Hello,

We make servos and other drive components for model builders and small-robot makers, and we need a new standard-size digital position servo. Customers are moving to heavier steering and robot arms, and our present range stops short of them. We plan on 50,000 a year.

It must give 30 kg cm at 7.4 V, turn through 180 degrees and run on 4.8 to 7.4 V. Unloaded at 7.4 V it should cover 60 degrees in 0.22 s, with under 1 degree of free play. Horns are usually 20 mm long. Linkages jam and get driven against their ends, and that must not break anything. It should also hold 10 kg cm for ten minutes in still air at 40 °C.

It drops into the standard tray: an opening of 40.5 x 20.5 mm, with four 4.5 mm mounting holes on 48.6 x 10 mm, open to the ends for the usual rubbers. The output axis is 10 mm from the end of the body. There is room for 31 mm below the tray face and 20 mm above it. Horns have the 25-tooth, 5.9 mm spline and an M3 screw. The lead is 250 mm long with a JR-type plug, and takes 0.5 to 2.5 ms pulses. Weight: 80 g at most.

Expect dust and splashes; we claim no water rating. Our house blue should show on the body and not rub off.

The complete servo should cost us no more than 15 US dollars to make. We have plastics and rubber moulding, casting, presswork, machining, gear cutting, powder metal, heat treatment, finishing and electronics assembly, in house or close by, and regular suppliers for catalogue items.

Regards,
Product manager, drives

## Design

**What 30 kg cm means inside a 20 mm body**

30 kg cm is 2.94 N m. On a 20 mm horn that is 147 N sideways on the shaft. A jammed linkage loads every mesh and bearing to the full, so stall is the steady strength case; a sudden jam adds the blow of the running rotor. The lasting load is a third of it, 0.98 N m, and is a matter of heat.

**Motor and ratio**

A brushed iron-core motor, 16 mm across and 20 mm long, gives 17 mN m at stall and 15,800 rpm free at 7.4 V. A coreless or brushless motor would answer faster, but it costs more, and the speed asked for doesn't need it. A can 25 mm long would give more torque, but with its front face 6 mm below the tray and the cap under it, the body would reach about 33 mm down. The limit is 31.

If the gears pass only 60% of the torque, the ratio must be at least 2.94 / (0.017 x 0.6) = 288. The speed target is 45.5 rpm, which allows at most 15,800 / 45.5 = 347. I take 288, as 6 x 4 x 4 x 3.

**Four meshes on three gear axes**

With each gear on its own axis in a row, the centre distances of 11, 9, 9 and 8.4 mm add up to 37.4 mm. With the output 10 mm from the end, the motor's axis would lie 47 mm along a 40 mm body. So the train folds back. Gears 1 and 3 share a centre pin 11 mm from the output, and gear 2 stands 9 mm beyond it. The motor's axis is 8.4 mm from the pin, almost under gear 2.

Gear 2 therefore can't have an axle that runs down into the motor's pinion. Its wheel is a hollow drum over a short post, which carries the lower bush above that pinion. Its own pinion is solid with its axle, because a 2 mm hole would leave only 0.5 mm under tooth roots that carry some 150 N.

The modules grow with the load: 0.3, 0.3, 0.4 and 0.5. The last mesh carries 2.94 / 0.00825 = 356 N on a 4 mm face. With a tooth form factor of about 0.3, that is 356 / (4 x 0.5 x 0.3), or about 590 MPa at the root. Brass would be cheaper to cut but would yield, so all gears are 420 stainless, hardened to 54 HRC. The small pinions are profile-shifted outward against undercut, and their wheels inward by as much, which keeps the centre distances.

In gears 1, 2 and 3, wheel and pinion are hobbed separately and pressed together. Each of these wheels has a toothed hole that fits the turned-down teeth of its pinion, so teeth carry the torque and the press only centres.

**Holding the output shaft**

The tooth force is 356 / cos 20° = 379 N. With 147 N at the very top of the spline, the upper bearing carries about 202 + 220 = 420 N. A 6 x 10 x 3 bearing has a static rating of about 218 N. Two of them stacked would do, but they add 2.5 mm to a servo that stands 17.6 mm above the tray, and 20.1 mm is over the limit. One 6 x 13 x 3.5 bearing is rated at 440 N and fits. A second sits in the deck, with centres 14.15 mm apart.

The output gear combines a 33-tooth wheel, the shaft, the spline, a socket for the sensor and a stop rib. Cutting all that from bar is slow, so at 50,000 a year and this cost aim it starts as a metal-injection-moulded blank. Only the teeth, the thread and the ground bearing surfaces are finished afterwards.

**A stop made to be driven into**

The rib under the output wheel runs in a track of the deck and meets its ends 4 degrees past the range. At stall it presses with about 430 N on roughly 0.7 x 3.15 mm, or 195 MPa. Ribs in a glass-filled nylon cover would crush at that. 6061-T6 aluminium yields at about 276 MPa, so the stop belongs in a metal deck. The lower bearing then sees about 400 N, inside its 440 N as long as the push is steady.

**One metal part, two moulded ones**

The middle case carries the deck, the lower bearing, the stop and the motor's heat. It holds about 8 cm³ of metal. Zinc die casting would be cheap, but at about 53 g instead of 22 g it would take the servo well past 80 g. Aluminium die casting alloys anodise patchily, and the thinned side walls are undercut above the board's ledge, which a straight-pull die can't release. So the case is milled from 6061-T6 and anodised blue, which gives a colour that is part of the surface.

The gear cover and bottom cap are PA6-GF30 mouldings. They cost less than two more milled parts, and the cover's bearing seat sees only about 420 / (13 x 3) = 11 MPa. The moulds ask for draft, even walls and a straight pull.

**Knowing the angle**

A 13 mm potentiometer with a 220 degree track fits under the output shaft, beside the motor. A magnetic sensor would not wear, but it adds a magnet and a chip to the cost. An acetal coupling, tight in the shaft and on the potentiometer's blade, keeps play out of the feedback.

**Heat and current**

At stall the motor draws 3.9 A, so it has 7.4 / 3.9 = 1.9 ohm. The lasting load at 75% gear efficiency needs 0.98 / (288 x 0.75) = 4.5 mN m, or 1.04 A, which makes about 2 W in the winding. The motor is glued into the aluminium so that this heat reaches the outside. The board limits the current to 3.9 A at most and lowers the limit as the can warms: half at 70 °C, nothing at 90 °C.

A short circuit on a model's battery can start a fire, so the board's supply input has a fuse. Run at 75% of its rating, with a fifth taken off for the heat in the case, it needs 3.9 / (0.75 x 0.8) = 6.5 A to carry a stall. I take a fast one of 7 A. With 0.15 ohm in battery, lead and plug, a short circuit draws 4.8 / 0.15 = 32 A even on the lowest supply, over four times the rating. Both are to be tested in a hot case. The fuse, 6.1 x 2.7 mm, sits on top of the board, between the lead's joints and the motor. A lead that is crushed short lies ahead of it, and only a fuse at the battery guards against that, which the instructions must ask for.

**Lead, wires and seals**

The cap is 40.2 mm long in a 40.5 mm opening, which leaves 0.15 mm at each end. A projecting strain relief would foul the tray, so the lead leaves low through the end wall in a flush rubber grommet. Two wires run from the board to the motor and three to the potentiometer; none crosses a moving joint. O-rings seal both case joints and the shaft.

Bought parts are the motor, potentiometer, fuse, ball bearings, centre pin, O-rings, screws and the lead with its plug.

**Putting it together**

1. Press the pin seat, lower axle bush and lower bearing into the deck.
2. Glue in the motor, with its pinion bonded on, and the potentiometer from below. Fit the board with its lead.
3. Lower gear 1 into its well 1.5 mm off its place, slide it under the post into mesh, and press the centre pin through it.
4. Add the output gear, gear 2, gear 3, grease and gasket, then the cover with its bushes, seal and bearing.
5. Fit the lower gasket and the cap. Drive four M2 x 30 screws from below into the cover.
6. Trim the current limit on test, so that a freshly greased train doesn't exceed 30 kg cm.

The same four screws open the servo for service. The board lies at the open underside, and the joints that are soldered in the case face it.

**Check against the brief**

- 30 kg cm at 7.4 V: not shown yet. At 60% gear efficiency the motor itself needs the full 7.4 V, but lead, fuse and bridge take part of it. That drop has to be worked out, and a motor winding of lower resistance must make up for it; to be tested.
- 180 degrees: met, with stops at 4 degrees beyond each end.
- 4.8 to 7.4 V and 0.5 to 2.5 ms pulses: designed for; to be tested. Full torque needs 7.4 V.
- 60 degrees in 0.22 s: 0.18 s from the motor's free speed, which leaves 0.04 s for gear drag and the run-up from rest; to be tested.
- Free play under 1 degree: estimated at 0.6; to be tested.
- Jams and driven ends: not shown. In a steady stall, bearings and stop are within their ratings by calculation, the upper bearing by only about 20 N. The rotor's blow has to be worked out from its inertia and the give of the gears; any bearing, gear or stop that it overloads must be made stronger. To be tested.
- 10 kg cm for ten minutes in still air at 40 °C: missed until a test shows otherwise. A shortfall is likely, because the controller eases the load off before the winding overheats. The motor must get a winding of lower resistance for the same free speed, which takes stronger magnets and costs more; how low has to be worked out from a heat test of the case.
- Tray, holes and output axis: met. 40.2 x 20 mm in the 40.5 x 20.5 mm opening, 4.5 mm holes on 48.6 x 10 mm, the axis 10 mm from the case's end, 28 of 31 mm below the tray face and 17.6 of 20 mm above it.
- Spline, M3 screw, plug and 250 mm lead: met, with 25 teeth on 5.9 mm, a thread 6 mm deep and a JR plug.
- 80 g: estimated at 78 g, with 73 g of parts, 3 g of wire and about 2 g of board components, solder, glue and grease; to be weighed. The cooler motor, the sinking circuit and any part made stronger against jams may together add 2 g at most; anything more has to come off the case.
- Dust and splashes: sealed, to be tested.
- Blue that doesn't rub off: anodised; wear to be tested.
- 15 dollars at 50,000 a year: not costed; to be worked out before release, the milled case first. The brushed motor, potentiometer, moulded covers and moulded gear blank serve it; the motor's stronger magnets, the fuse and the sinking circuit add to the cost and must be counted in.

Gear life stays open. Flank pressure at stall is estimated at about 2,300 MPa, so the teeth have a finite life at full load; larger gears don't fit the body. How many stalls they bear has to be worked out and tested, and the buyer has yet to say what life is needed. If it is too short, the last two meshes need a harder steel. There is no holding brake, so the output is free to be pushed round when the supply is off, and a raised robot arm would drop. The board must connect the motor's two wires together when the supply fails, so that a load of 10 kg cm sinks at only about 3.4 / 17 x 15,800 / 288 = 11 rpm; that circuit has still to be worked out. The model that follows still lacks the sinking circuit and the cooler motor, and it can't be released without both.

design.py (build123d, millimetres) builds the pieces and their assembly, and ends with product, the parts list, where each made piece names the folder of its shop programs. Its other words: bodies: what moves as one, the first standing still; joins: how the copies of a body hold; joints: a tree, each at 0 in the pose drawn; couples: gears, screws, belts and cables; cables: drawn only; order: each copy with the way it comes from, and how far; show: about six seconds of the product at work; yearly: how many are made in a year; spec: the ratings, loads, sizes and flows of such a product; drives: what moves each axis; tools: tool points with their payload.

FILE: design.py
"""Standard-size digital servo: 30 kg cm, 180 degrees, 4.8 to 7.4 V."""

from math import acos, cos, pi, prod, radians, sin, tan
from typing import NamedTuple

from build123d import *


# Body
body_l, body_w, corner_r = 40, 20, 1.5
cap_h, case_h, cover_h = 5.8, 22.2, 13
deck_z = cap_h + case_h  # the joint of case and cover: heights in the case, the cover and the gear train count from here
draft, inner_draft, root_r = 1, 0.5, 0.4
lead_in = 0.3
output_x = -10

# Gear cover
cover_l, flange_l, flange_t = 40.4, 54.4, 2.1
mount_d, mount_slot, mount_pitch = 4.5, 2.8, (48.6, 10)  # standard servo tray
rib_t, rib_h, rib_toe = 1.4, 2.6, 25.6
ledge_line = [(-20.4, 9.2), (-13.7, 12.6), (-3.5, 12.6), (20.4, 7.9)]  # top of the side walls, (x, z)
crown_line = [(-20.4, 9.5), (-13.9, cover_h), (16.1, cover_h), (19.3, 7)]
crown_l, crown_w = 40, 18.4
turret_d, turret_top, turret_slope, turret_r = 14, 13.9, 31, 0.4
label_l, label_w, label_r, label_x, label_depth = 11, 15, 0.5, 9.5, 0.15
dimple_d, dimple_x, dimple_depth = 2.6, 5.7, 0.4

# Bottom cap
cap_l, cap_edge_r = 40.2, 0.2
recess_l, recess_depth, recess_r, recess_root_r = 4.4, 1.7, 2, 0.3


class Gear(NamedTuple):
    module: float
    teeth: int
    shift: float
    topping: float = 0  # taken off the tip diameter
    backlash: float = 0.015

    @property
    def tip_d(self):
        return round(self.module * (self.teeth + 2 + 2 * self.shift) - self.topping, 2)

    @property
    def core_d(self):
        """The stock drill that just clears the roots."""
        return round(self.module * (self.teeth - 2.5 + 2 * self.shift) + 0.15, 1)


def centres(pinion, wheel):
    return pinion.module * (pinion.teeth + wheel.teeth) / 2


# Gear train, 288 : 1 in four spur meshes that run in lithium grease
motor_pinion, wheel_1 = Gear(0.3, 8, 0.55, 0.1), Gear(0.3, 48, -0.55)
pinion_1, wheel_2 = Gear(0.3, 12, 0.8, 0.1), Gear(0.3, 48, -0.8)  # the shift leaves a rim round the centre pin
pinion_2, wheel_3 = Gear(0.4, 9, 0.5, 0.06, 0.01), Gear(0.4, 36, -0.5, 0.1, 0.01)  # its tips pass the output shaft's neck
pinion_3, output_wheel = Gear(0.5, 11, 0.5, 0.05, 0.01), Gear(0.5, 33, -0.5, 0.1, 0.01)
pressure_angle = 20
ratios = [w.teeth / p.teeth for p, w in ((motor_pinion, wheel_1), (pinion_1, wheel_2), (pinion_2, wheel_3), (pinion_3, output_wheel))]
centre_x = output_x + centres(pinion_3, output_wheel)
far_x = centre_x + centres(pinion_2, wheel_3)
motor_x = centre_x + centres(motor_pinion, wheel_1)
end_play, tooth_chamfer, bore_chamfer = 0.03, 0.15, 0.1
press = 0.01  # centres a wheel on its pinion's stub, whose teeth carry the torque

# Gears 1 and 3 run on the centre pin, which stands in a bronze seat; gear 2 has an axle of its own, in two bushes
pin_d, centre_pin_l = 2.49, 15.8  # needle roller DIN 5402 2.5 x 15.8, of the sort that is 0.01 under
# The bores are reamed before an air quench and not honed, so they leave room for the wheel's press to close them
pinion_1_bore, pinion_3_bore = 2.53, 2.52
axle_d, axle_l, axle_bore = 1.98, 2.5, 2
bush_d, bush_l, bush_z, bush_bore, bush_press = 4, 2.6, 8.8, 2.51, 0.04  # bushes and seat are knurled
seat_d, seat_l, seat_z, seat_bore = 5, 3.6, -5.2, 2.48

# The gears rest on each other and can rise 0.1 to the bushes; any two wheels that overlap stay 0.2 apart or more
gear_top = bush_z - 0.1
wheel_1_z, wheel_1_face, wheel_1_bore, hub_d, hub_h = seat_z + seat_l + end_play, 1, 4, 7, 0.15
wheel_2_z, wheel_2_face, wheel_2_bore = 0, 1.5, 4
drum_d, drum_bore, drum_h, drum_roof = 8.6, 6.6, 6, 2
wheel_3_face, wheel_3_bore = 2.1, 5.9
stub_inset = 0.1  # a pinion ends short of the face that its wheel runs on
pinion_1_z, pinion_2_z, pinion_3_z = wheel_1_z + stub_inset, wheel_2_z + drum_h - drum_roof + stub_inset, 1.9
pinion_1_top = pinion_3_z - end_play
stub_1_l, stub_2_l, stub_3_l = wheel_1_face + hub_h - stub_inset, drum_roof - stub_inset, wheel_3_face + hub_h
motor_pinion_z, motor_pinion_l = -2, 1.8
motor_pinion_bore, motor_pinion_flat, motor_pinion_pilot = 1, 0.4, 0.75  # a D-shaped hole, broached from the pilot; its flat lies so far off the axis

# Output gear
spline_teeth, spline_d, spline_root_d, spline_land = 25, 5.9, 5.3, 0.08  # 25T servo spline
spline_z, spline_top, spline_chamfer = 13.3, 17.6, 0.45
horn_thread, horn_pitch, horn_depth, horn_drill_depth = 3, 0.5, 6, 7.5  # M3 horn screw
bearing_bore, bearing_d, bearing_w, ring_t, ring_chamfer = 6, 13, 3.5, 1, 0.15  # open 686, static rating 440 N
lower_bearing_z, upper_bearing_z = -5.35, 8.8  # in the deck, under gear 1, and in the cover
deck_seat_d, cover_seat_d = bearing_d - 0.01, bearing_d - 0.05  # the outer rings' seats in aluminium (N7) and in plastic
relief_d, relief_h = 11.4, 0.2  # a seat's shoulder touches the outer ring only
journal_d = bearing_bore - 0.01  # the inner rings slide (g6) on the shaft
neck_foot, shaft_foot = lower_bearing_z + bearing_w, lower_bearing_z + 0.1
neck_top = upper_bearing_z - 0.15  # end float under the upper bearing, so that the cover never clamps the balls
neck_d, neck_r, output_wheel_z, output_face = 7, 0.3, 1.95, 4  # the neck's ends are the inner rings' shoulders
dish_d, dish_depth, hollow_d, hollow_top = 12, 1.8, 2.5, 6  # they keep the walls even
socket_w, socket_l, socket_depth = 3, 4.4, 2  # for the sensor coupling
coupling_press, coupling_slot_l, coupling_chamfer = 0.1, 2.2, 0.2

# End stop: a rib under the output wheel, between the bearings, runs in a track of the deck, whose ends bear the stall torque
travel, overtravel = 180, 4
stop_w, stop_r, stop_z, stop_root_r = 2, 7.3, -1.45, 0.5
track_r, track_w, track_arc, track_end_w = 5.9, 3.2, 174, 1.6

# Case joints: an eight-sided spigot with a ring gasket round its foot
spigot_half, spigot_h, spigot_play, rim_half = 8.65, 1.7, 0.06, 7.7
corner_inset = 3.7  # all eight-sided outlines have the same corner centres
gland_w, gland_h, gland_chamfer, gasket_cord = 0.6, 1, 0.15, 0.8
screw_d, screw_l, screw_pitch, screw_hole, screw_pilot, pilot_depth = 2, 30, (35.4, 15.4), 2.2, 1.7, 6.6
head_d, head_h, head_seat_d, head_seat_depth = 3, 0.6, 3.2, 0.7
cross_l, cross_w, cross_depth, cross_taper = 1.9, 0.45, 0.8, 8

# Inside of the cover
gear_room_h, crown_room_half, boss_z, boss_wall, boss_end = 6.7, 7.7, 9, 1.4, -7.5
ceiling_line = [(boss_end, bush_z + bush_l), (15.3, bush_z + bush_l), (17.9, 6.5)]
web_t = 1.2
seal_cord, seal_gland_d, shaft_hole = 0.8, 7.3, 6.2

# Inside of the case
deck_floor, well_floor, well_r, post_d = -0.3, -1.7, 7.6, 6
well_slide = 1.5  # gear 1 is lowered so far off its place, and slid under the post into mesh
post_top = wheel_2_z + drum_h - drum_roof - end_play
bearing_way_d = bearing_d + 0.2
bay_half, bay_roof, bay_end, glue_gap = 7, -7.2, motor_x - 1, 0.1
undercut_r, undercut_end, ledge_t = 8.7, 3, 1  # the bay's walls are thinned above the board's ledge
motor_z, motor_seat_depth, motor_drill, drill_past, pinion_room_d, pinion_room_top = -6, 1.5, 5.9, 0.5, 4.1, 0.2

# Motor and potentiometer
motor_d, motor_l, bell_l, motor_boss_d, motor_boss_h, motor_shaft_d = 16, 20, 2, 6, 1.2, 1.5
can_edge, pot_floor, unit_play, bond_gap = 0.5, 1, 0.04, 0.02
tail_d, tail_h, tab_w, tab_t, tab_reach, tab_y, tab_z = 4, 0.4, 1.5, 0.3, 8.6, 3.5, 1.5
pot_d, pot_h, pot_bush_d, pot_bush_h, pot_shaft_d, pot_shaft_l = 13, 4, 4, 1.4, 2, 3.8
blade_t, blade_l, lug_d, lug_h, lug_r = 1.2, 2.2, 2.1, 1.2, 4.5
leg_w, leg_t, leg_l, leg_r, leg_pitch = 1, 0.3, 1.7, 4.5, 2.5

# Inside of the cap
cap_floor, cap_room_h, cap_room_half = 1.3, 3.9, 8.25
rest_l, rest_t, rest_y, rest_gap = 3, 1, 5, 0.3
key_d, key_at = 2, (-7.3, 6)  # it stands under the board, and strikes the motor if the cap is turned round

# Board, pad, lead and grommet. The lead leaves low through the output end, in a flush grommet, so that the body passes the standard tray of 40.5 x 20.5
board_z, board_t, board_half, board_end = 6.1, 1.2, 7.55, 0.9
lead_z, lead_d, lead_web, lead_grip, lead_heading = 2.5, 1.2, 0.6, 0.15, 24
lead_holes = [(-10.3 + 1.1 * k, 4.1 - 1.3 * k) for k in range(3)]  # signal, supply, ground
motor_holes = [(-8, -6), (-3.2, -6)]
pot_holes = [(-16.1, k * 1.5) for k in (-1, 0, 1)]  # ground, wiper, 3.3 V
lead_hole_d, motor_hole_d, pot_hole_d = 0.9, 0.7, 0.6
fuse_l, fuse_w, fuse_h, fuse_at = 6.1, 2.7, 2.7, (-3.6, 4.6)  # on top of the board, beside the potentiometer's wires
pad_l, pad_w, pad_r, pad_t, pad_land, pad_at = 6, 4.5, 1, 3, 2.65, (-11.8, -4.1)
notch_w, grommet_l, grommet_h, grommet_lip, grommet_squeeze = 5.6, 3.4, 2.4, 0.9, 0.2
motor_wire_d, pot_wire_d, loop_r, loop_x = 0.8, 0.6, 1.8, -5
turn_r, coil_x, coil_r, coil_y = 5, -12, (17, 13.5, 9.5), (57, 32, 57)  # half turns of the lead, which lies 250 long behind the servo
plug_at = (coil_x + 2 * (coil_r[0] - coil_r[1] + coil_r[2]), 46)
plug_l, plug_w, plug_h, plug_pitch, plug_key = 14, 7.9, 2.6, 2.54, 0.7
plug_entry, plug_entry_depth, plug_socket, plug_socket_depth = 1.3, 2, 0.9, 6


def octagon_corners(half, end=-output_x):
    """The outline that the case joints and rooms share: half wide, closing round the output axis and round x = end."""
    side = half * tan(pi / 8)
    right = [(end + side, -half), (end + half, -side), (end + half, side), (end + side, half)]
    return right + [(output_x - side, half), (output_x - half, side), (output_x - half, -side), (output_x - side, -half)]


def octagon_radius(half):
    return half - corner_inset


def octagon(half, z=0, end=-output_x):
    with BuildSketch(Plane.XY.offset(z)) as outline:
        Polygon(*octagon_corners(half, end), align=None)
        fillet(outline.vertices(), octagon_radius(half))
    return outline.sketch


def drafted_octagon(half, z, height, angle):
    """The two ends of an eight-sided room that narrows by its draft."""
    return [octagon(half, z), octagon(half - abs(height) * tan(radians(angle)), z + height)]


def gland(z, way):
    """The room of a case gasket, with its lead-in, from the joint at z upward (+1) or downward (-1)."""
    half = spigot_half + gland_w
    with BuildPart() as room:
        loft([octagon(half + gland_chamfer, z), octagon(half, z + way * gland_chamfer), octagon(half, z + way * gland_h)], ruled=True)
    return room.part


def side_view(line):
    """All that lies under a line of (x, z) points, down to the deck."""
    with BuildSketch(Plane.XZ) as view:
        Polygon((line[0][0], 0), (line[-1][0], 0), *reversed(line), align=None)
    return view.sketch


def half_section(points):
    """The section of a turned piece, from (diameter, z) points."""
    with BuildSketch(Plane.XZ) as section:
        Polygon(*[(d / 2, z) for d, z in points], align=None)
    return section.sketch


def tooth_gaps(gear, z=0):
    """The gaps of an involute gear that has a tooth on +x."""
    alpha, pitch_r = radians(pressure_angle), gear.module * gear.teeth / 2
    base_r, root_r = pitch_r * cos(alpha), pitch_r - gear.module * (1.25 - gear.shift)
    foot_r, outer_r = root_r + 0.1 * gear.module, gear.tip_d / 2 + 0.02 * gear.module
    gap = gear.module * (pi / 2 - 2 * gear.shift * tan(alpha)) + gear.backlash

    def flank(r, side):
        roll = acos(min(base_r / r, 1))
        angle = gap / (2 * pitch_r) + tan(roll) - roll - tan(alpha) + alpha
        return r * cos(angle), side * r * sin(angle)

    start_r = max(base_r, foot_r)
    with BuildSketch() as one:
        with BuildLine():
            for side in (1, -1):
                Spline(*[flank(start_r + (outer_r - start_r) * (k / 5) ** 1.5, side) for k in range(6)])
                if start_r > foot_r:
                    Line(flank(foot_r, side), flank(start_r, side))
            ThreePointArc(flank(foot_r, 1), (root_r, 0), flank(foot_r, -1))
            Polyline(flank(outer_r, 1), (outer_r + gear.module, 0), flank(outer_r, -1))
        make_face()
    with BuildSketch(Plane.XY.offset(z)) as gaps:
        with PolarLocations(0, gear.teeth, 180 / gear.teeth):
            add(one.sketch)
    return gaps.sketch


def toothed_hole(pinion, d):
    """The broached hole of a wheel, which meshes all round with its pinion's stub."""
    with BuildSketch() as hole:
        Circle(d / 2)
        add(tooth_gaps(pinion._replace(backlash=0)), mode=Mode.SUBTRACT)
        Circle(pinion.core_d / 2)
    return hole.sketch


def stop_rib():
    """The rib's outline, on the floor of the wheel's dish; it points to -x at mid travel."""
    with BuildSketch(Plane.XY.offset(output_wheel_z + dish_depth)) as rib:
        with Locations((-hollow_d, 0)):
            Rectangle(stop_r, stop_w, align=(Align.MAX, Align.CENTER))
        Circle(stop_r, mode=Mode.INTERSECT)
    return rib.sketch


def track_ends():
    """Two slots square off the track where the rib's flanks meet it; each is given by the centres of its ends."""
    return [[Vector(output_x, 0) + Vector(-r, side * (track_end_w - stop_w) / 2).rotate(Axis.Z, side * (travel / 2 + overtravel))
             for r in (track_r, stop_r)] for side in (1, -1)]


def d_section(z=0, gap=0):
    """The motor pinion's hole, or with a gap the end of the motor's shaft."""
    with BuildSketch(Plane.XY.offset(z)) as section:
        Circle((motor_pinion_bore - gap) / 2)
        with Locations((motor_pinion_flat - gap / 2, 0)):
            Rectangle(motor_pinion_bore, motor_pinion_bore, align=(Align.MIN, Align.CENTER), mode=Mode.SUBTRACT)
    return section.sketch


def lead_way():
    """The section of the three joined cores, less the grommet's grip."""
    with BuildSketch(Plane.YZ) as way:
        with GridLocations(lead_d, 0, 3, 1):
            Circle((lead_d - lead_grip) / 2)
        Rectangle(2 * lead_d, lead_web)
    return way.sketch


def spline_corners():
    """The spline's outline: a land at each tip and each root, straight flanks between them."""
    corners = []
    for k in range(2 * spline_teeth):
        d = spline_root_d if k % 2 else spline_d
        for angle in (k * pi / spline_teeth + side * spline_land / d for side in (-1, 1)):
            corners.append((d / 2 * cos(angle), d / 2 * sin(angle)))
    return corners


def make_cover_skin():
    """The gear cover's outside, still solid."""
    with BuildPart() as crown:
        extrude(side_view(crown_line), body_w / 2, both=True)
        with Locations((output_x, 0, gear_room_h)):
            rise = turret_top - gear_room_h
            Cone(turret_d / 2 + rise * tan(radians(turret_slope)), turret_d / 2, rise, align=(Align.CENTER, Align.CENTER, Align.MIN))
        fillet(crown.edges().sort_by(Axis.Z)[-1], turret_r)
        with BuildSketch():
            RectangleRounded(crown_l, crown_w, corner_r)
        extrude(amount=turret_top + 1, taper=draft, mode=Mode.INTERSECT)
    with BuildPart() as skin:
        with BuildSketch():
            RectangleRounded(cover_l, body_w, corner_r)
        extrude(amount=cover_h, taper=draft)
        extrude(side_view(ledge_line), body_w, both=True, mode=Mode.INTERSECT)
        add(crown.part)
        # Flanges, each with a rib and two open holes
        with BuildSketch():
            RectangleRounded(flange_l, body_w, corner_r)
            with GridLocations(*mount_pitch, 2, 2):
                Circle(mount_d / 2, mode=Mode.SUBTRACT)
            with GridLocations(flange_l, mount_pitch[1], 2, 2):
                Rectangle(flange_l - mount_pitch[0], mount_slot, mode=Mode.SUBTRACT)
        extrude(amount=flange_t, taper=draft)
        rib_root = body_l / 2
        ribs = [(-rib_toe, flange_t), (-rib_root, flange_t + rib_h), (rib_root, flange_t + rib_h), (rib_toe, flange_t)]
        extrude(side_view(ribs), rib_t / 2, both=True)
        # Label recess and its dimple
        with BuildSketch(Plane.XY.offset(cover_h)):
            with Locations((label_x, 0)):
                RectangleRounded(label_l, label_w, label_r)
        extrude(amount=-label_depth, mode=Mode.SUBTRACT)
        with Locations((dimple_x, 0, cover_h)):
            Hole(dimple_d / 2, dimple_depth)
    return skin.part


def make_gear_cover():
    with BuildPart() as crown_room:
        loft(drafted_octagon(crown_room_half, gear_room_h, cover_h - gear_room_h, draft))
        extrude(side_view([(-body_l / 2, boss_z), (boss_end - lead_in, boss_z), *ceiling_line]), body_w, both=True, mode=Mode.INTERSECT)
        # Bosses for the upper bearing and the pin bushes, and the web that ties them
        with BuildSketch(Plane.XY.offset(boss_z)):
            with Locations((output_x, 0)):
                Circle(bearing_d / 2 + boss_wall)
            with Locations((centre_x, 0), (far_x, 0)):
                Circle(bush_d / 2 + web_t)
            with Locations(((output_x + far_x) / 2, 0)):
                Rectangle(far_x - output_x, web_t)
        extrude(amount=cover_h - boss_z, taper=-inner_draft, mode=Mode.SUBTRACT)
    with BuildPart() as cover:
        add(make_cover_skin())
        add(gland(0, 1), mode=Mode.SUBTRACT)
        loft(drafted_octagon(spigot_half + spigot_play, 0, gear_room_h, inner_draft), mode=Mode.SUBTRACT)
        fillet(cover.edges(Select.LAST).group_by(Axis.Z)[-1], root_r)
        add(crown_room.part, mode=Mode.SUBTRACT)
        # Bearing seat, seal gland and shaft hole
        seat_top = upper_bearing_z + bearing_w
        steps = [(0, boss_z), (bearing_d + 2 * lead_in, boss_z), (cover_seat_d, boss_z + lead_in), (cover_seat_d, seat_top), (relief_d, seat_top),
                 (relief_d - 2 * relief_h, seat_top + relief_h), (seal_gland_d + gland_chamfer, seat_top + relief_h), (seal_gland_d, seat_top + relief_h + gland_chamfer),
                 (seal_gland_d, spline_z), (shaft_hole, spline_z), (shaft_hole, turret_top), (0, turret_top)]
        revolve(Pos(output_x, 0) * half_section(steps), Axis((output_x, 0, 0), (0, 0, 1)), mode=Mode.SUBTRACT)
        with Locations(Plane((0, 0, boss_z), (1, 0, 0), (0, 0, -1))):
            with Locations((centre_x, 0), (far_x, 0)):
                CounterSinkHole(bush_d / 2, bush_d / 2 + lead_in, bush_z + bush_l - boss_z, 90)
        # Pilot holes in which the case screws form their thread
        with BuildSketch():
            with GridLocations(*screw_pitch, 2, 2):
                Circle(screw_pilot / 2)
        extrude(amount=pilot_depth, mode=Mode.SUBTRACT)
    return cover.part


def make_middle_case():
    bottom = -case_h - spigot_h
    with BuildPart() as case:
        with BuildSketch():
            RectangleRounded(body_l, body_w, corner_r)
        extrude(amount=-case_h)
        extrude(octagon(spigot_half, bottom), spigot_h - bottom)
        chamfer(case.edges().group_by(Axis.Z)[0] + case.edges().group_by(Axis.Z)[-1], lead_in)
        # Deck: the room of gear 2 with its post, and the well of gear 1, which reaches under the post
        well_x = centre_x - well_slide
        with BuildSketch(Plane.XY.offset(deck_floor)):
            SlotCenterPoint(((well_x + far_x) / 2, 0), (far_x, 0), 2 * well_r)
        extrude(amount=spigot_h - deck_floor, mode=Mode.SUBTRACT)
        with BuildSketch(Plane.XY.offset(deck_floor)):
            with Locations((far_x, 0)):
                Circle(post_d / 2)
        extrude(amount=post_top - deck_floor)
        with BuildSketch():
            SlotCenterPoint(((well_x + centre_x) / 2, 0), (centre_x, 0), 2 * well_r)
        extrude(amount=well_floor, mode=Mode.SUBTRACT)
        # The stop's track, and the seats of the lower bearing, the centre pin's bronze and the post's bush
        with BuildSketch(Plane.XY.offset(well_floor)):
            with BuildLine(mode=Mode.PRIVATE):
                track = CenterArc((output_x, 0), track_r, 180 - track_arc / 2, track_arc)
            SlotArc(track, track_w)
            for inner, outer in track_ends():
                SlotCenterPoint((inner + outer) / 2, outer, track_end_w)
        extrude(amount=spigot_h - well_floor, mode=Mode.SUBTRACT)
        steps = [(0, spigot_h), (bearing_way_d, spigot_h), (bearing_way_d, well_floor), (deck_seat_d, well_floor - (bearing_way_d - deck_seat_d) / 2),
                 (deck_seat_d, lower_bearing_z), (relief_d, lower_bearing_z), (relief_d, lower_bearing_z - relief_h), (0, lower_bearing_z - relief_h)]
        revolve(Pos(output_x, 0) * half_section(steps), Axis((output_x, 0, 0), (0, 0, 1)), mode=Mode.SUBTRACT)
        for x, d, top, floor in ((centre_x, seat_d, well_floor, seat_z), (far_x, bush_d, post_top, post_top - bush_l)):
            with Locations((x, 0, top)):
                CounterSinkHole(d / 2, d / 2 + lead_in, top - floor, 90)
        # Underside: the board's ledge, the bay, and the seats of motor and potentiometer
        ledge_z = board_z + board_t - deck_z
        extrude(octagon(rim_half, bottom, bay_end), ledge_z - bottom, mode=Mode.SUBTRACT)
        extrude(octagon(bay_half, bottom, bay_end), bay_roof - bottom, mode=Mode.SUBTRACT)
        with BuildSketch(Plane.XY.offset(bay_roof)):
            SlotCenterPoint(((output_x + undercut_end) / 2, 0), (output_x, 0), 2 * undercut_r)
        extrude(amount=ledge_z + ledge_t - bay_roof, mode=Mode.SUBTRACT)
        for x, d, top in ((motor_x, motor_d + glue_gap, motor_z), (motor_x, motor_boss_d, motor_z + motor_seat_depth),
                          (motor_x, motor_drill, motor_z + motor_seat_depth + drill_past), (motor_x, pinion_room_d, pinion_room_top),
                          (output_x, pot_bush_d + glue_gap, lower_bearing_z), (output_x - lug_r, lug_d + glue_gap, lower_bearing_z)):
            with BuildSketch(Plane.XY.offset(bottom)):
                with Locations((x, 0)):
                    Circle(d / 2)
            extrude(amount=top - bottom, mode=Mode.SUBTRACT)
        for x, d, z in ((motor_x, motor_boss_d, motor_z), (output_x, pot_bush_d + glue_gap, bay_roof)):
            with Locations(Plane((x, 0, z), (1, 0, 0), (0, 0, -1))):
                CounterSinkHole(d / 2, d / 2 + lead_in, 2 * lead_in, 90)
        with GridLocations(*screw_pitch, 2, 2):
            Hole(screw_hole / 2)
    return case.part


def make_cap_skin():
    """The bottom cap's outside, still solid."""
    with BuildPart() as recess:
        for z in (0, recess_depth):
            with BuildSketch(Plane.XY.offset(z)):
                inset = z * tan(radians(draft))
                RectangleRounded(2 * (recess_l - inset), 2 * (recess_l - inset), recess_r - inset)
        loft(ruled=True)
        fillet(recess.edges().group_by(Axis.Z)[-1], recess_root_r)
    with BuildPart() as skin:
        with BuildSketch(Plane.XY.offset(cap_h)):
            RectangleRounded(cap_l, body_w, corner_r)
        extrude(amount=-cap_h, taper=draft)
        with GridLocations(*[pitch + 2 * (recess_l - recess_r) for pitch in screw_pitch], 2, 2):
            add(recess.part, mode=Mode.SUBTRACT)
        fillet(skin.edges().group_by(Axis.Z)[0], cap_edge_r)
        # The screw heads lie sunk in the recesses
        with BuildSketch(Plane.XY.offset(recess_depth)):
            with GridLocations(*screw_pitch, 2, 2):
                Circle(head_seat_d / 2)
        extrude(amount=head_seat_depth, mode=Mode.SUBTRACT)
    return skin.part


def make_bottom_cap():
    with BuildPart() as cap:
        add(make_cap_skin())
        add(gland(cap_h, -1), mode=Mode.SUBTRACT)
        loft(drafted_octagon(spigot_half + spigot_play, cap_h, cap_room_h - cap_h, inner_draft), mode=Mode.SUBTRACT)
        loft(drafted_octagon(cap_room_half, cap_room_h, cap_floor - cap_room_h, draft), mode=Mode.SUBTRACT)
        fillet(cap.edges(Select.LAST).group_by(Axis.Z)[0], root_r)
        # Two ribs under the motor's end bell
        with BuildSketch(Plane.XY.offset(cap_floor)):
            with Locations((motor_x, rest_y), (motor_x, -rest_y)):
                Rectangle(rest_t, rest_l)
        extrude(amount=deck_z + motor_z - motor_l - rest_gap - cap_floor, taper=draft)
        # The key
        with BuildSketch(Plane.XY.offset(cap_floor)):
            with Locations(key_at):
                Circle(key_d / 2)
        extrude(amount=board_z - rest_gap - cap_floor, taper=draft)
        # The grommet's notch in the end wall, and the room of its flange
        with BuildSketch(Plane.XY.offset(cap_floor)):
            with Locations((-cap_l / 2, 0)):
                Rectangle(2 * grommet_l, notch_w)
        extrude(amount=cap_h - cap_floor, taper=-inner_draft, mode=Mode.SUBTRACT)
        with BuildSketch(Plane.XY.offset(cap_floor)):
            with Locations((output_x - cap_room_half, 0)):
                Rectangle(grommet_l, notch_w + 2 * (grommet_lip + grommet_squeeze), align=(Align.MIN, Align.CENTER))
        extrude(amount=cap_room_h - cap_floor, mode=Mode.SUBTRACT)
        # Three ribs on which the board's pad is stuck
        with BuildSketch(Plane.XY.offset(cap_floor)):
            with Locations(pad_at):
                with GridLocations((pad_l - rest_t) / 2, 0, 3, 1):
                    Rectangle(rest_t, pad_w)
        extrude(amount=pad_land, taper=draft)
        with GridLocations(*screw_pitch, 2, 2):
            Hole(screw_hole / 2)
    return cap.part


def make_output_gear():
    wheel_top, dish_top = output_wheel_z + output_face, output_wheel_z + dish_depth
    tip_d, c = output_wheel.tip_d, tooth_chamfer
    with BuildPart() as gear:
        revolve(half_section([
            (0, hollow_top), (hollow_d, hollow_top), (hollow_d, shaft_foot), (journal_d - 2 * lead_in, shaft_foot), (journal_d, shaft_foot + lead_in),
            (journal_d, neck_foot), (neck_d, neck_foot), (neck_d, dish_top), (dish_d - 2 * lead_in, dish_top), (dish_d, output_wheel_z), (tip_d - 2 * c, output_wheel_z),
            (tip_d, output_wheel_z + c), (tip_d, wheel_top - c), (tip_d - 2 * c, wheel_top), (neck_d, wheel_top), (neck_d, neck_top),
            (journal_d, neck_top), (journal_d, spline_top - spline_chamfer - (journal_d - spline_d) / 2),
            (spline_d - 2 * spline_chamfer, spline_top), (0, spline_top)]), Axis.Z)
        fillet(gear.edges().filter_by_position(Axis.Z, wheel_top, wheel_top).sort_by(SortBy.LENGTH)[0], neck_r)
        extrude(tooth_gaps(output_wheel, output_wheel_z), output_face, mode=Mode.SUBTRACT)
        with BuildSketch(Plane.XY.offset(spline_z)):
            Circle(spline_d)
            Polygon(*spline_corners(), align=None, mode=Mode.SUBTRACT)
        extrude(amount=spline_top - spline_z, mode=Mode.SUBTRACT)
        with Locations((0, 0, spline_top)):
            CounterSinkHole(horn_thread / 2, horn_thread / 2 + c, horn_depth, 90)
            Hole((horn_thread - horn_pitch) / 2, horn_drill_depth)
        with BuildSketch(Plane.XY.offset(shaft_foot)):
            SlotOverall(socket_l, socket_w)
        extrude(amount=socket_depth, mode=Mode.SUBTRACT)
        extrude(stop_rib(), stop_z - dish_top)
        fillet(gear.edges(Select.LAST).filter_by(Axis.Z).group_by(Axis.X)[-1], stop_root_r)
        fillet(gear.edges().filter_by_position(Axis.Z, dish_top, dish_top), stop_root_r)
    return gear.part


def make_sensor_coupling():
    """Its ends are tight in the output gear's socket, and its sides spring on the potentiometer's blade, so that the feedback has no play."""
    with BuildPart() as coupling:
        with BuildSketch():
            SlotOverall(socket_l + coupling_press, socket_w - coupling_press)
        extrude(amount=socket_depth)
        chamfer(coupling.edges().group_by(Axis.Z)[-1], coupling_chamfer)
        with BuildSketch():
            Rectangle(coupling_slot_l, blade_t - coupling_press)
        extrude(amount=socket_depth, mode=Mode.SUBTRACT)
        chamfer(coupling.edges(Select.LAST).group_by(Axis.Z)[0], coupling_chamfer)
    return coupling.part


def bore_points(bore, z0, z1):
    """A bore with a chamfer at each mouth, from the top down."""
    return [(bore + 2 * bore_chamfer, z1), (bore, z1 - bore_chamfer), (bore, z0 + bore_chamfer), (bore + 2 * bore_chamfer, z0)]


def core_points(pinion, bore, z0, z1):
    """The hole that is drilled for the broach, countersunk past its teeth, from the top down."""
    mouth = bore + 2 * bore_chamfer
    return [(mouth, z1), (pinion.core_d, z1 - (mouth - pinion.core_d) / 2), (pinion.core_d, z0)]


def stub_pinion(gear, length, stub_d, stub_l, middle):
    """A pinion whose teeth are turned down at z = 0 to a stub, on which its wheel is pressed up to the shoulder. middle is its bore or its axle, from the top down."""
    c = tooth_chamfer
    with BuildPart() as pinion:
        revolve(half_section([(stub_d - 2 * c, 0), (stub_d, c), (stub_d, stub_l), (gear.tip_d, stub_l), (gear.tip_d, length - 2 * c),
                              (gear.tip_d - 4 * c, length), *middle]), Axis.Z)
        extrude(tooth_gaps(gear), length, mode=Mode.SUBTRACT)
    return pinion.part


def disc_wheel(gear, face, pinion, bore):
    """A flat wheel with a low thrust hub at z = 0."""
    top = hub_h + face
    with BuildPart() as wheel:
        revolve(half_section([(hub_d, 0), (hub_d, hub_h), (gear.tip_d, hub_h), (gear.tip_d, top), *core_points(pinion, bore, 0, top)]), Axis.Z)
        extrude(toothed_hole(pinion, bore), top, mode=Mode.SUBTRACT)
        extrude(tooth_gaps(gear), top, mode=Mode.SUBTRACT)
    return wheel.part


def make_first_wheel():
    return disc_wheel(wheel_1, wheel_1_face, pinion_1, wheel_1_bore)


def make_first_pinion():
    length = pinion_1_top - pinion_1_z
    return stub_pinion(pinion_1, length, wheel_1_bore + press, stub_1_l, bore_points(pinion_1_bore, 0, length))


def make_second_wheel():
    """A wheel with a hollow drum, which stands over the deck's post and lifts its pinion to gear 3."""
    roof, c = drum_h - drum_roof, tooth_chamfer
    with BuildPart() as wheel:
        revolve(half_section([(drum_bore, roof), (drum_bore, lead_in), (drum_bore + 2 * lead_in, 0), (wheel_2.tip_d, 0), (wheel_2.tip_d, wheel_2_face),
                              (drum_d, wheel_2_face), (drum_d, drum_h - 2 * c), (drum_d - 4 * c, drum_h), *core_points(pinion_2, wheel_2_bore, roof, drum_h)]), Axis.Z)
        extrude(toothed_hole(pinion_2, wheel_2_bore), drum_h, mode=Mode.SUBTRACT)
        extrude(tooth_gaps(wheel_2), wheel_2_face, mode=Mode.SUBTRACT)
    return wheel.part


def make_second_pinion():
    """Solid, and cut on its axle."""
    length, end_d = gear_top - pinion_2_z, axle_d - 2 * tooth_chamfer
    axle = [(axle_d, length), (axle_d, length + axle_l - lead_in), (end_d, length + axle_l), (0, length + axle_l),
            (0, -axle_l), (end_d, -axle_l), (axle_d, lead_in - axle_l), (axle_d, 0)]
    return stub_pinion(pinion_2, length, wheel_2_bore + press, stub_2_l, axle)


def make_third_wheel():
    return disc_wheel(wheel_3, wheel_3_face, pinion_3, wheel_3_bore)


def make_third_pinion():
    length = gear_top - pinion_3_z
    return stub_pinion(pinion_3, length, wheel_3_bore + press, stub_3_l, bore_points(pinion_3_bore, 0, length))


def make_motor_pinion():
    """The shaft's flat drives it and retaining compound holds it, so that no press stretches its rim."""
    tip_d, c, mouth = motor_pinion.tip_d, tooth_chamfer, motor_pinion_bore + 2 * bore_chamfer
    with BuildPart() as pinion:
        revolve(half_section([(tip_d, 0), (tip_d, motor_pinion_l - c), (tip_d - 2 * c, motor_pinion_l), (motor_pinion_pilot, motor_pinion_l),
                              (motor_pinion_pilot, (mouth - motor_pinion_pilot) / 2), (mouth, 0)]), Axis.Z)
        extrude(d_section(), motor_pinion_l, mode=Mode.SUBTRACT)
        extrude(tooth_gaps(motor_pinion), motor_pinion_l, mode=Mode.SUBTRACT)
    return pinion.part


def bush(hole_d, length, bore):
    """It is pressed into its hole with the chamfered end first."""
    d = hole_d + bush_press
    with BuildPart() as part:
        revolve(half_section([(d, 0), (d, length - lead_in), (d - 2 * lead_in, length), *bore_points(bore, 0, length)]), Axis.Z)
    return part.part


def make_pin_bush():
    return bush(bush_d, bush_l, bush_bore)


def make_axle_bush():
    return bush(bush_d, bush_l, axle_bore)


def make_pin_seat():
    return bush(seat_d, seat_l, seat_bore)


def make_control_board():
    with BuildPart() as board:
        extrude(octagon(board_half), board_t)
        split(bisect_by=Plane.YZ.offset(board_end), keep=Keep.BOTTOM)
        for holes, d in ((lead_holes, lead_hole_d), (motor_holes, motor_hole_d), (pot_holes, pot_hole_d)):
            with Locations(holes):
                Hole(d / 2)
    return board.part


def make_board_fuse():
    with BuildPart() as fuse:
        Box(fuse_l, fuse_w, fuse_h, align=(Align.CENTER, Align.CENTER, Align.MIN))
    return fuse.part


def make_board_pad():
    """Drawn at its free thickness; the cap squeezes it by 28%."""
    with BuildPart() as pad:
        with BuildSketch():
            RectangleRounded(pad_l, pad_w, pad_r)
        extrude(amount=pad_t)
    return pad.part


def make_lead_grommet():
    """Drawn free; the notch and the case squeeze it onto the lead. Its origin lies on the lead's axis, in the body's end face."""
    foot, width = Plane.XY.offset(cap_floor - lead_z), notch_w + 2 * grommet_squeeze
    wall = body_l / 2 + output_x - cap_room_half
    with BuildPart() as grommet:
        # It fills the notch, and rises in two steps as the cap's wall does, so that the gasket has a seat all round
        for half, height in ((spigot_half + gland_w, cap_h - cap_floor + grommet_squeeze), (spigot_half + spigot_play, cap_h - cap_floor - gland_h), (cap_room_half, grommet_h)):
            with BuildSketch(foot):
                Rectangle(body_l / 2 + output_x - half, width, align=(Align.MIN, Align.CENTER))
            extrude(amount=height)
        # The flange takes a pull on the lead
        with BuildSketch(foot):
            with Locations((wall, 0)):
                Rectangle(grommet_l - wall, notch_w + 2 * grommet_lip, align=(Align.MIN, Align.CENTER))
        extrude(amount=grommet_h)
        extrude(lead_way(), grommet_l, mode=Mode.SUBTRACT)
    return grommet.part


def make_motor():
    """Can and end bell, whose two tabs point at the board; the front face is at z = 0."""
    with BuildPart() as motor:
        revolve(half_section([(0, -motor_l - tail_h), (tail_d, -motor_l - tail_h), (tail_d, -motor_l), (motor_d - lead_in, -motor_l), (motor_d - lead_in, bell_l - motor_l),
                              (motor_d, bell_l - motor_l), (motor_d, -can_edge), (motor_d - 2 * can_edge, 0), (motor_boss_d, 0), (motor_boss_d, motor_boss_h - lead_in),
                              (motor_boss_d - 2 * lead_in, motor_boss_h), (motor_shaft_d + unit_play, motor_boss_h), (motor_shaft_d + unit_play, -motor_l), (0, -motor_l)]), Axis.Z)
        with BuildSketch(Plane.XY.offset(tab_z - motor_l)):
            with Locations((0, tab_y), (0, -tab_y)):
                Rectangle(tab_reach, tab_w, align=(Align.MAX, Align.CENTER))
        extrude(amount=tab_t / 2, both=True)
    return motor.part


def make_motor_shaft():
    """Its end is stepped down and flatted for the pinion."""
    shoulder = motor_pinion_z - motor_z
    with BuildPart() as shaft:
        with BuildSketch(Plane.XY.offset(end_play - motor_l)):
            Circle(motor_shaft_d / 2)
        extrude(amount=motor_l + shoulder - end_play)
        extrude(d_section(shoulder, bond_gap), motor_pinion_l)
        chamfer(shaft.edges().group_by(Axis.Z)[-1], bore_chamfer / 2)
    return shaft.part


def make_potentiometer():
    """Body, bushing, clocking lug and three legs; the seating face is at z = 0."""
    with BuildPart() as pot:
        revolve(half_section([(0, -pot_h), (pot_d, -pot_h), (pot_d, -lead_in), (pot_d - 2 * lead_in, 0), (pot_bush_d, 0), (pot_bush_d, pot_bush_h),
                              (pot_shaft_d + unit_play, pot_bush_h), (pot_shaft_d + unit_play, pot_floor - pot_h), (0, pot_floor - pot_h)]), Axis.Z)
        with BuildSketch():
            with Locations((-lug_r, 0)):
                Circle(lug_d / 2)
        extrude(amount=lug_h)
        with BuildSketch(Plane.XY.offset(-pot_h)):
            with Locations((-leg_r, 0)):
                with GridLocations(0, leg_pitch, 1, 3):
                    Rectangle(leg_t, leg_w)
        extrude(amount=-leg_l)
    return pot.part


def make_potentiometer_shaft():
    with BuildPart() as shaft:
        with BuildSketch(Plane.XY.offset(pot_floor + end_play - pot_h)):
            Circle(pot_shaft_d / 2)
        extrude(amount=pot_shaft_l + pot_h - pot_floor - end_play)
        with BuildSketch(Plane.XY.offset(pot_shaft_l)):
            Rectangle(pot_shaft_d, pot_shaft_d)
            Rectangle(pot_shaft_d, blade_t, mode=Mode.SUBTRACT)
        extrude(amount=-blade_l, mode=Mode.SUBTRACT)
        chamfer(shaft.edges().group_by(Axis.Z)[-1].filter_by(Axis.X), lead_in)
    return shaft.part


def ring(bore, d):
    with BuildPart() as part:
        with BuildSketch():
            Circle(d / 2)
            Circle(bore / 2, mode=Mode.SUBTRACT)
        extrude(amount=bearing_w)
        chamfer(part.edges().filter_by(GeomType.CIRCLE), ring_chamfer)
    return part.part


def make_bearing_inner_ring():
    return ring(bearing_bore, bearing_bore + 2 * ring_t)


def make_bearing_outer_ring():
    """Its balls and cage are drawn as part of the ring"""
    return ring(bearing_bore + 2 * ring_t + unit_play, bearing_d)


def make_centre_pin():
    with BuildPart() as pin:
        with BuildSketch():
            Circle(pin_d / 2)
        extrude(amount=centre_pin_l)
        chamfer(pin.edges().filter_by(GeomType.CIRCLE), tooth_chamfer)
    return pin.part


def make_case_gasket():
    """An O-ring, stretched round the spigot."""
    path = octagon(spigot_half + gland_w / 2).wire()
    with BuildPart() as gasket:
        with BuildSketch(Plane(path @ 0, z_dir=path % 0)):
            Circle(gasket_cord / 2)
        sweep(path=path)
    return gasket.part


def make_shaft_seal():
    with BuildPart() as seal:
        Torus((bearing_bore + seal_cord) / 2, seal_cord / 2)
    return seal.part


def make_case_screw():
    with BuildPart() as screw:
        revolve(half_section([(0, -screw_l), (screw_d - 2 * lead_in, -screw_l), (screw_d, lead_in - screw_l), (screw_d, 0), (head_d, 0), (head_d, head_h), (0, head_h)]), Axis.Z)
        fillet(screw.edges().group_by(Axis.Z)[-1], head_h / 2)
        with BuildSketch(Plane.XY.offset(head_h)):
            Rectangle(cross_l, cross_w)
            Rectangle(cross_w, cross_l)
        extrude(amount=-cross_depth, taper=cross_taper, mode=Mode.SUBTRACT)
    return screw.part


def make_plug():
    """JR servo plug: three sockets at 2.54 along x, keyed by two chamfers; the wires enter at y = 0."""
    with BuildPart() as plug:
        Box(plug_w, plug_l, plug_h, align=(Align.CENTER, Align.MIN, Align.MIN))
        chamfer(plug.edges().filter_by(Axis.Y).group_by(Axis.Z)[-1], plug_key)
        for y, size, depth in ((0, plug_entry, -plug_entry_depth), (plug_l, plug_socket, plug_socket_depth)):
            with BuildSketch(Plane.XZ.offset(-y)):
                with Locations((0, plug_h / 2)):
                    with GridLocations(plug_pitch, 0, 3, 1):
                        Rectangle(size, size)
            extrude(amount=depth, mode=Mode.SUBTRACT)
    return plug.part


def on_axis(x, z, turn=0):
    """A place on one of the upright axes, z above the deck."""
    return Location((x, 0, deck_z + z), (0, 0, turn))


def bend_up(hole, heading, r):
    """The quarter turn by which a wire runs along a heading under the board and rises into its hole."""
    (x, y), dx, dy = hole, cos(radians(heading)), sin(radians(heading))
    return [([x - r * dx, y - r * dy, board_z - r], [dx, dy, 0]), ([x, y, board_z], [0, 0, 1])]


def motor_wire(side, hole, leaves, arrives):
    tab = [motor_x - tab_reach, side * tab_y, deck_z + motor_z - motor_l + tab_z]
    return [(tab, [cos(radians(leaves)), sin(radians(leaves)), 0]), *bend_up(hole, arrives, board_z - tab[2])]


def pot_wire(k):
    """From a leg of the potentiometer to the board, in a loop that lets the board be lifted out."""
    (x, y), top, foot = pot_holes[k + 1], deck_z + bay_roof - pot_h - leg_l, board_z + board_t
    leg_x, low, down, out, back = output_x - leg_r, top - 3 * loop_r, [0, 0, -1], [1, 0, 0], [-1, 0, 0]
    return [([leg_x, k * leg_pitch, top], down), ([leg_x + loop_r, k * leg_pitch, top - loop_r], out), ([loop_x, y, top - loop_r], out),
            ([loop_x + loop_r, y, top - 2 * loop_r], down), ([loop_x, y, low], back), ([x + low - foot, y, low], back), ([x, y, foot], down)]


def lead_core(k):
    """Core k = -1, 0, 1 of the lead: from under the board through the grommet, round to the back and down to the floor, and in a coil to the plug."""
    end, y, out, back = -body_l / 2, k * lead_d, [-1, 0, 0], [0, 1, 0]
    way = [(at, [-v for v in along]) for at, along in reversed(bend_up(lead_holes[1 - k], lead_heading, board_z - lead_z))]
    way += [([end + grommet_l, y, lead_z], out), ([end, y, lead_z], out)]
    for a in map(radians, (45, 90)):
        way.append(([end - (turn_r - y) * sin(a), turn_r - (turn_r - y) * cos(a), lead_z], [-cos(a), sin(a), 0]))
    way.append(([coil_x + y, coil_y[1], lead_d / 2], back))
    x, side = coil_x, 1
    for r, y in zip(coil_r, coil_y):
        x, core_r = x + side * r, r - k * lead_d
        for a in map(radians, range(0, 181, 45)):
            way.append(([x - side * core_r * cos(a), y + side * core_r * sin(a), lead_d / 2], [side * sin(a), side * cos(a), 0]))
        x, side = x + side * r, -side
    return way + [([plug_at[0] - k * plug_pitch, plug_at[1] - inside, plug_h / 2], [0, -1, 0]) for inside in (0, plug_entry_depth)]


def wire(d, colour, way):
    return {"d": d, "finish": f"{colour} plastic", "through": [["case", at, along] for at, along in way]}


def made(material, finish):
    return {"material": material, "finish": finish}


def hinge(name, x):
    return {"name": name, "type": "hinge", "on": "case", "moves": name, "at": [x, 0, deck_z], "axis": [0, 0, 1]}


def put(*copies, way=1, travel=25):
    return {"put": list(copies), "from": [0, 0, way], "travel": travel}

if __name__ == "__main__":
    inner_ring, outer_ring, axle_bush = make_bearing_inner_ring(), make_bearing_outer_ring(), make_axle_bush()
    gasket, screw = make_case_gasket(), make_case_screw()
    gear_1_turn = 180 / pinion_1.teeth  # a gap faces the second wheel's tooth, and the rotor follows
    rotor_turn = 180 / motor_pinion.teeth - gear_1_turn * ratios[0]
    hanging = on_axis(centre_x, gear_top) * Rot(X=180)
    screw_places = [Location((at.position.X, at.position.Y, recess_depth + head_seat_depth), (180, 0, 0)) for at in GridLocations(*screw_pitch, 2, 2)]
    assembly = Compound(children=[
        on_axis(0, 0) * make_middle_case(),  # Middle case-1
        on_axis(0, 0) * make_gear_cover(),  # Gear cover-1
        Location() * make_bottom_cap(),  # Bottom cap-1
        on_axis(output_x, 0) * make_output_gear(),  # Output gear-1
        on_axis(output_x, shaft_foot) * make_sensor_coupling(),  # Sensor coupling-1
        *[on_axis(output_x, z) * inner_ring for z in (lower_bearing_z, upper_bearing_z)],  # Bearing inner ring
        *[on_axis(output_x, z) * outer_ring for z in (lower_bearing_z, upper_bearing_z)],  # Bearing outer ring
        on_axis(centre_x, seat_z + seat_l) * Rot(X=180) * make_pin_seat(),  # Pin seat-1
        on_axis(centre_x, seat_z) * make_centre_pin(),  # Centre pin-1
        on_axis(centre_x, bush_z) * make_pin_bush(),  # Pin bush-1
        on_axis(far_x, post_top) * Rot(X=180) * axle_bush,  # Axle bush-1
        on_axis(far_x, bush_z) * axle_bush,  # Axle bush-2
        on_axis(centre_x, wheel_1_z, gear_1_turn) * make_first_wheel(),  # First wheel-1
        on_axis(centre_x, pinion_1_z, gear_1_turn) * make_first_pinion(),  # First pinion-1
        on_axis(far_x, wheel_2_z) * make_second_wheel(),  # Second wheel-1
        on_axis(far_x, pinion_2_z) * make_second_pinion(),  # Second pinion-1
        hanging * make_third_wheel(),  # Third wheel-1
        hanging * make_third_pinion(),  # Third pinion-1
        on_axis(motor_x, motor_z) * make_motor(),  # Motor-1
        on_axis(motor_x, motor_z, rotor_turn) * make_motor_shaft(),  # Motor shaft-1
        on_axis(motor_x, motor_pinion_z, rotor_turn) * make_motor_pinion(),  # Motor pinion-1
        on_axis(output_x, bay_roof) * make_potentiometer(),  # Potentiometer-1
        on_axis(output_x, bay_roof) * make_potentiometer_shaft(),  # Potentiometer shaft-1
        Location((0, 0, board_z)) * make_control_board(),  # Control board-1
        Location((*fuse_at, board_z + board_t)) * make_board_fuse(),  # Board fuse-1
        Location((*pad_at, cap_floor + pad_land)) * make_board_pad(),  # Board pad-1
        Location((-body_l / 2, 0, lead_z)) * make_lead_grommet(),  # Lead grommet-1
        Location((*plug_at, 0), (0, 0, 180)) * make_plug(),  # Plug-1
        *[on_axis(0, z) * gasket for z in (gland_h / 2, -case_h - gland_h / 2)],  # Case gasket
        on_axis(output_x, (upper_bearing_z + bearing_w + spline_z) / 2) * make_shaft_seal(),  # Shaft seal-1
        *[place * screw for place in screw_places],  # Case screw
    ])

# 17 mN m at the motor give the marked torque down to an efficiency of 60%; the board's current limit is trimmed on test so that it isn't passed
stall_torque, free_rpm = 2.94, 15800
gear_steel, black_nylon = made("stainless steel 420", "stainless steel"), made("PA6-GF30", "#101010 plastic")
made_pieces = {
    "Middle case": made("aluminium 6061-T6", "#4597ff anodised aluminium"),
    "Gear cover": black_nylon,
    "Bottom cap": black_nylon,
    "Output gear": {**gear_steel, "threads": [{"male": False, "d": horn_thread, "pitch": horn_pitch, "from": [0, 0, spline_top], "to": [0, 0, spline_top - horn_depth]}]},
    **{f"{stage} {part}": gear_steel for stage in ("First", "Second", "Third") for part in ("wheel", "pinion")},
    "Motor pinion": gear_steel,
    "Sensor coupling": made("acetal (POM)", "white plastic"),
    **{name: made("phosphor bronze", "bronze") for name in ("Pin seat", "Pin bush", "Axle bush")},
    "Control board": made("FR4", "green plastic"),
    "Board pad": made("foam", "dark grey foam"),
    "Lead grommet": made("rubber NBR", "black rubber"),
}
motor_name = "brushed DC motor 16 x 20, 7.4 V, 15800 rpm, 17 mN m and 3.9 A at stall, shaft 1.5 with a flatted end of 1"
pot_name = "servo potentiometer 13 mm, 5 kOhm, 220 degrees, flatted shaft 2, with three wires"
bearing_name = "open ball bearing L-1360 6x13x3.5"
bought_pieces = {
    "Motor": {"bought": motor_name, "material": "steel", "finish": "zinc steel", "grams": 15.2},
    "Motor shaft": {"bought": motor_name, "material": "steel", "finish": "steel", "grams": 0.35},
    "Potentiometer": {"bought": pot_name, "material": "PBT-GF30", "finish": "dark green plastic", "grams": 0.8},
    "Potentiometer shaft": {"bought": pot_name, "material": "brass", "finish": "brass", "grams": 0.2},
    "Bearing inner ring": {"bought": bearing_name, "material": "bearing steel 100Cr6", "finish": "steel", "grams": 0.5},
    "Bearing outer ring": {"bought": bearing_name, "material": "bearing steel 100Cr6", "finish": "steel", "grams": 1.35},
    "Centre pin": {"bought": "hardened needle roller DIN 5402 2.5x15.8, sort -0.008 to -0.010", "material": "bearing steel 100Cr6", "finish": "steel"},
    "Case gasket": {"bought": "O-ring 30 x 0.8 NBR", "material": "rubber NBR", "finish": "black rubber"},
    "Shaft seal": {"bought": "ORING 6x0.8", "material": "rubber NBR", "finish": "black rubber"},
    "Case screw": {"bought": "thread-forming pan head screw M2x30, cross recess, JCIS 10-70 small head", "material": "steel", "finish": "blackened steel",
                   "threads": [{"male": True, "d": screw_d, "pitch": -0.4, "from": [0, 0, 0], "to": [0, 0, -screw_l]}]},
    "Plug": {"bought": "JR servo plug, 3 pins at 2.54, 4 A, crimped on a 250 mm lead of 22 AWG", "material": "PA6", "finish": "black plastic", "grams": 0.6},
    "Board fuse": {"bought": "SMD fuse 2410, fast, 7 A, breaks 300 A at 32 V DC, glass-epoxy body", "material": "FR4", "finish": "white plastic", "grams": 0.1},
}

product = {
    "name": "Digital servo, 30 kg cm, 180 degrees",
    "yearly": 50000,
    "pieces": {**{name: {"folder": name.lower().replace(" ", "_"), **piece} for name, piece in made_pieces.items()}, **bought_pieces},
    "bodies": {
        "case": ["Middle case-1"],
        "output": ["Output gear-1", "Sensor coupling-1", "Bearing inner ring-1", "Bearing inner ring-2", "Potentiometer shaft-1"],
        "gear 3": ["Third wheel-1", "Third pinion-1"],
        "gear 2": ["Second wheel-1", "Second pinion-1"],
        "gear 1": ["First wheel-1", "First pinion-1"],
        "rotor": ["Motor shaft-1", "Motor pinion-1"],
    },
    "joins": [
        *[[f"{stage} pinion-1", f"{stage} wheel-1", "press"] for stage in ("First", "Second", "Third")],
        ["Motor shaft-1", "Motor pinion-1", "glue"],
        ["Sensor coupling-1", "Output gear-1", "press"],
        ["Potentiometer shaft-1", "Sensor coupling-1", "press"],
        *[[copy, "Middle case-1", "press"] for copy in ("Bearing outer ring-1", "Pin seat-1", "Axle bush-1")],
        *[[copy, "Gear cover-1", "press"] for copy in ("Bearing outer ring-2", "Pin bush-1", "Axle bush-2")],
        ["Centre pin-1", "Pin seat-1", "press"],
        ["Motor-1", "Middle case-1", "glue"],
        ["Potentiometer-1", "Middle case-1", "glue"],
        ["Board pad-1", "Bottom cap-1", "glue"],  # the foam is self-adhesive
        ["Board fuse-1", "Control board-1", "glue"],  # it is soldered
    ],
    "joints": [
        {**hinge("output", output_x), "range": [-travel / 2, travel / 2]},  # the controller's range; the rib meets its stops 4 degrees further on
        hinge("gear 3", centre_x),
        hinge("gear 2", far_x),
        hinge("gear 1", centre_x),
        hinge("rotor", motor_x),
    ],
    "couples": [
        {"follows": "gear 3", "drive": "output", "ratio": -ratios[3], "between": ["Third pinion-1", "Output gear-1"]},
        {"follows": "gear 2", "drive": "gear 3", "ratio": -ratios[2], "between": ["Second pinion-1", "Third wheel-1"]},
        {"follows": "gear 1", "drive": "gear 2", "ratio": -ratios[1], "between": ["First pinion-1", "Second wheel-1"]},
        {"follows": "rotor", "drive": "gear 1", "ratio": -ratios[0], "between": ["Motor pinion-1", "First wheel-1"]},
    ],
    "drives": [{"joint": "output", "by": ["Motor-1", "Motor shaft-1"], "rated": stall_torque / 3, "peak": stall_torque, "speed": round(6 * free_rpm / prod(ratios)), "brake": False}],
    # The lasting load acts on a horn of 20 and asks for the rated torque; horns are packed loose, so the tool point lies on the axis
    "tools": [{"on": "Output gear-1", "at": [output_x, 0, deck_z + spline_top], "payload_kg": 5}],
    # Supply: 4.8 to 7.4 V from the receiver's battery, 3.9 A at most, by the red and brown cores (22 AWG) to J1 of the board, and from there through fuse F1 (7 A, fast).
    # 3.3 V: regulator U2 on the board, 10 mA, for the controller U1, the potentiometer and the thermistor.
    # Command: pulses of 0.5 to 2.5 ms by the orange core to U1.
    # Motor: H-bridge Q1 to Q4 (over 10 A), by two wires of 26 AWG. It drives, brakes or coasts, and no state of its two inputs shorts the supply.
    # Potentiometer: U1's converter, by three wires of 30 AWG.
    # Protection: shunt R8 and thermistor R10, beside the motor's can, feed U1's converter, whose window ends each drive pulse at the current limit, also in a reversal.
    # The limit falls as the can warms, to half at 70 C and nothing at 90 C; U1 also sums the winding's heat from the current, and eases a stall or a held overload.
    # F1 blows on a short circuit behind it. There is no holding brake or stop button: the drive is dead without its supply.
    # The lead is one ribbon of three joined cores, drawn as three wires
    "cables": [
        *[wire(lead_d, colour, lead_core(k)) for k, colour in ((1, "orange"), (0, "red"), (-1, "brown"))],
        wire(motor_wire_d, "red", motor_wire(1, motor_holes[0], 200, 235)),
        wire(motor_wire_d, "black", motor_wire(-1, motor_holes[1], 205, 215)),
        *[wire(pot_wire_d, colour, pot_wire(k)) for k, colour in ((-1, "black"), (0, "white"), (1, "red"))],
    ],
    # The lead, with its grommet, and the motor's wires are soldered to the board on the bench; the joints that remain face the open underside.
    "order": [
        {"put": ["Middle case-1"]},
        put("Pin seat-1", "Axle bush-1", travel=12),
        put("Bearing outer ring-1", "Bearing inner ring-1", travel=12),
        {"group": "motor", "steps": [{"put": ["Motor-1", "Motor shaft-1"]}, put("Motor pinion-1", travel=5)]},
        put("@motor", way=-1, travel=30),
        put("Potentiometer-1", "Potentiometer shaft-1", way=-1, travel=30),
        {"group": "board", "steps": [{"put": ["Control board-1"]}, put("Board fuse-1", travel=5)]},
        put("@board", way=-1, travel=36),
        put("Plug-1"),
        {"group": "first gear", "steps": [{"put": ["First wheel-1"]}, put("First pinion-1", travel=5)]},
        {"put": ["@first gear"], "path": [[-well_slide, 0, 0], [0, 0, 15]]},
        put("Centre pin-1", travel=12),
        {"group": "output gear", "steps": [{"put": ["Output gear-1"]}, put("Sensor coupling-1", way=-1, travel=5)]},
        put("@output gear"),
        {"group": "second gear", "steps": [{"put": ["Second wheel-1"]}, put("Second pinion-1", travel=8)]},
        put("@second gear"),
        {"group": "third gear", "steps": [{"put": ["Third wheel-1"]}, put("Third pinion-1", way=-1, travel=5)]},
        put("@third gear", travel=35),
        put("Case gasket-1", travel=48),
        {"group": "cover", "steps": [{"put": ["Gear cover-1"]}, put("Pin bush-1", "Axle bush-2", way=-1, travel=14), put("Shaft seal-1", way=-1, travel=17),
                                     put("Bearing inner ring-2", "Bearing outer ring-2", way=-1, travel=22)]},
        put("@cover", travel=70),
        put("Case gasket-2", way=-1, travel=46),
        {"group": "cap", "steps": [{"put": ["Bottom cap-1"]}, put("Board pad-1", travel=8), put("Lead grommet-1", travel=8)]},
        put("@cap", way=-1, travel=55),
        put(*[f"Case screw-{k}" for k in (1, 2, 3, 4)], way=-1, travel=90),
    ],
    "show": [
        {"move": {"output": travel / 2}, "seconds": 1.2},
        {"move": {"output": -travel / 2}, "seconds": 2},
        {"move": {"output": travel / 4}, "seconds": 1.6},
        {"move": {"output": 0}, "seconds": 1.2},
    ],
    "spec": {
        "size": [flange_l, None, deck_z + spline_top],  # the servo is body_w wide; its plug lies behind it
        "grams": 78,
        "volts": 7.4,
        "mates": [["Output gear-1", "M3"]],
        "loads": [{"joint": "output", "newton_metres": stall_torque}],
    },
}
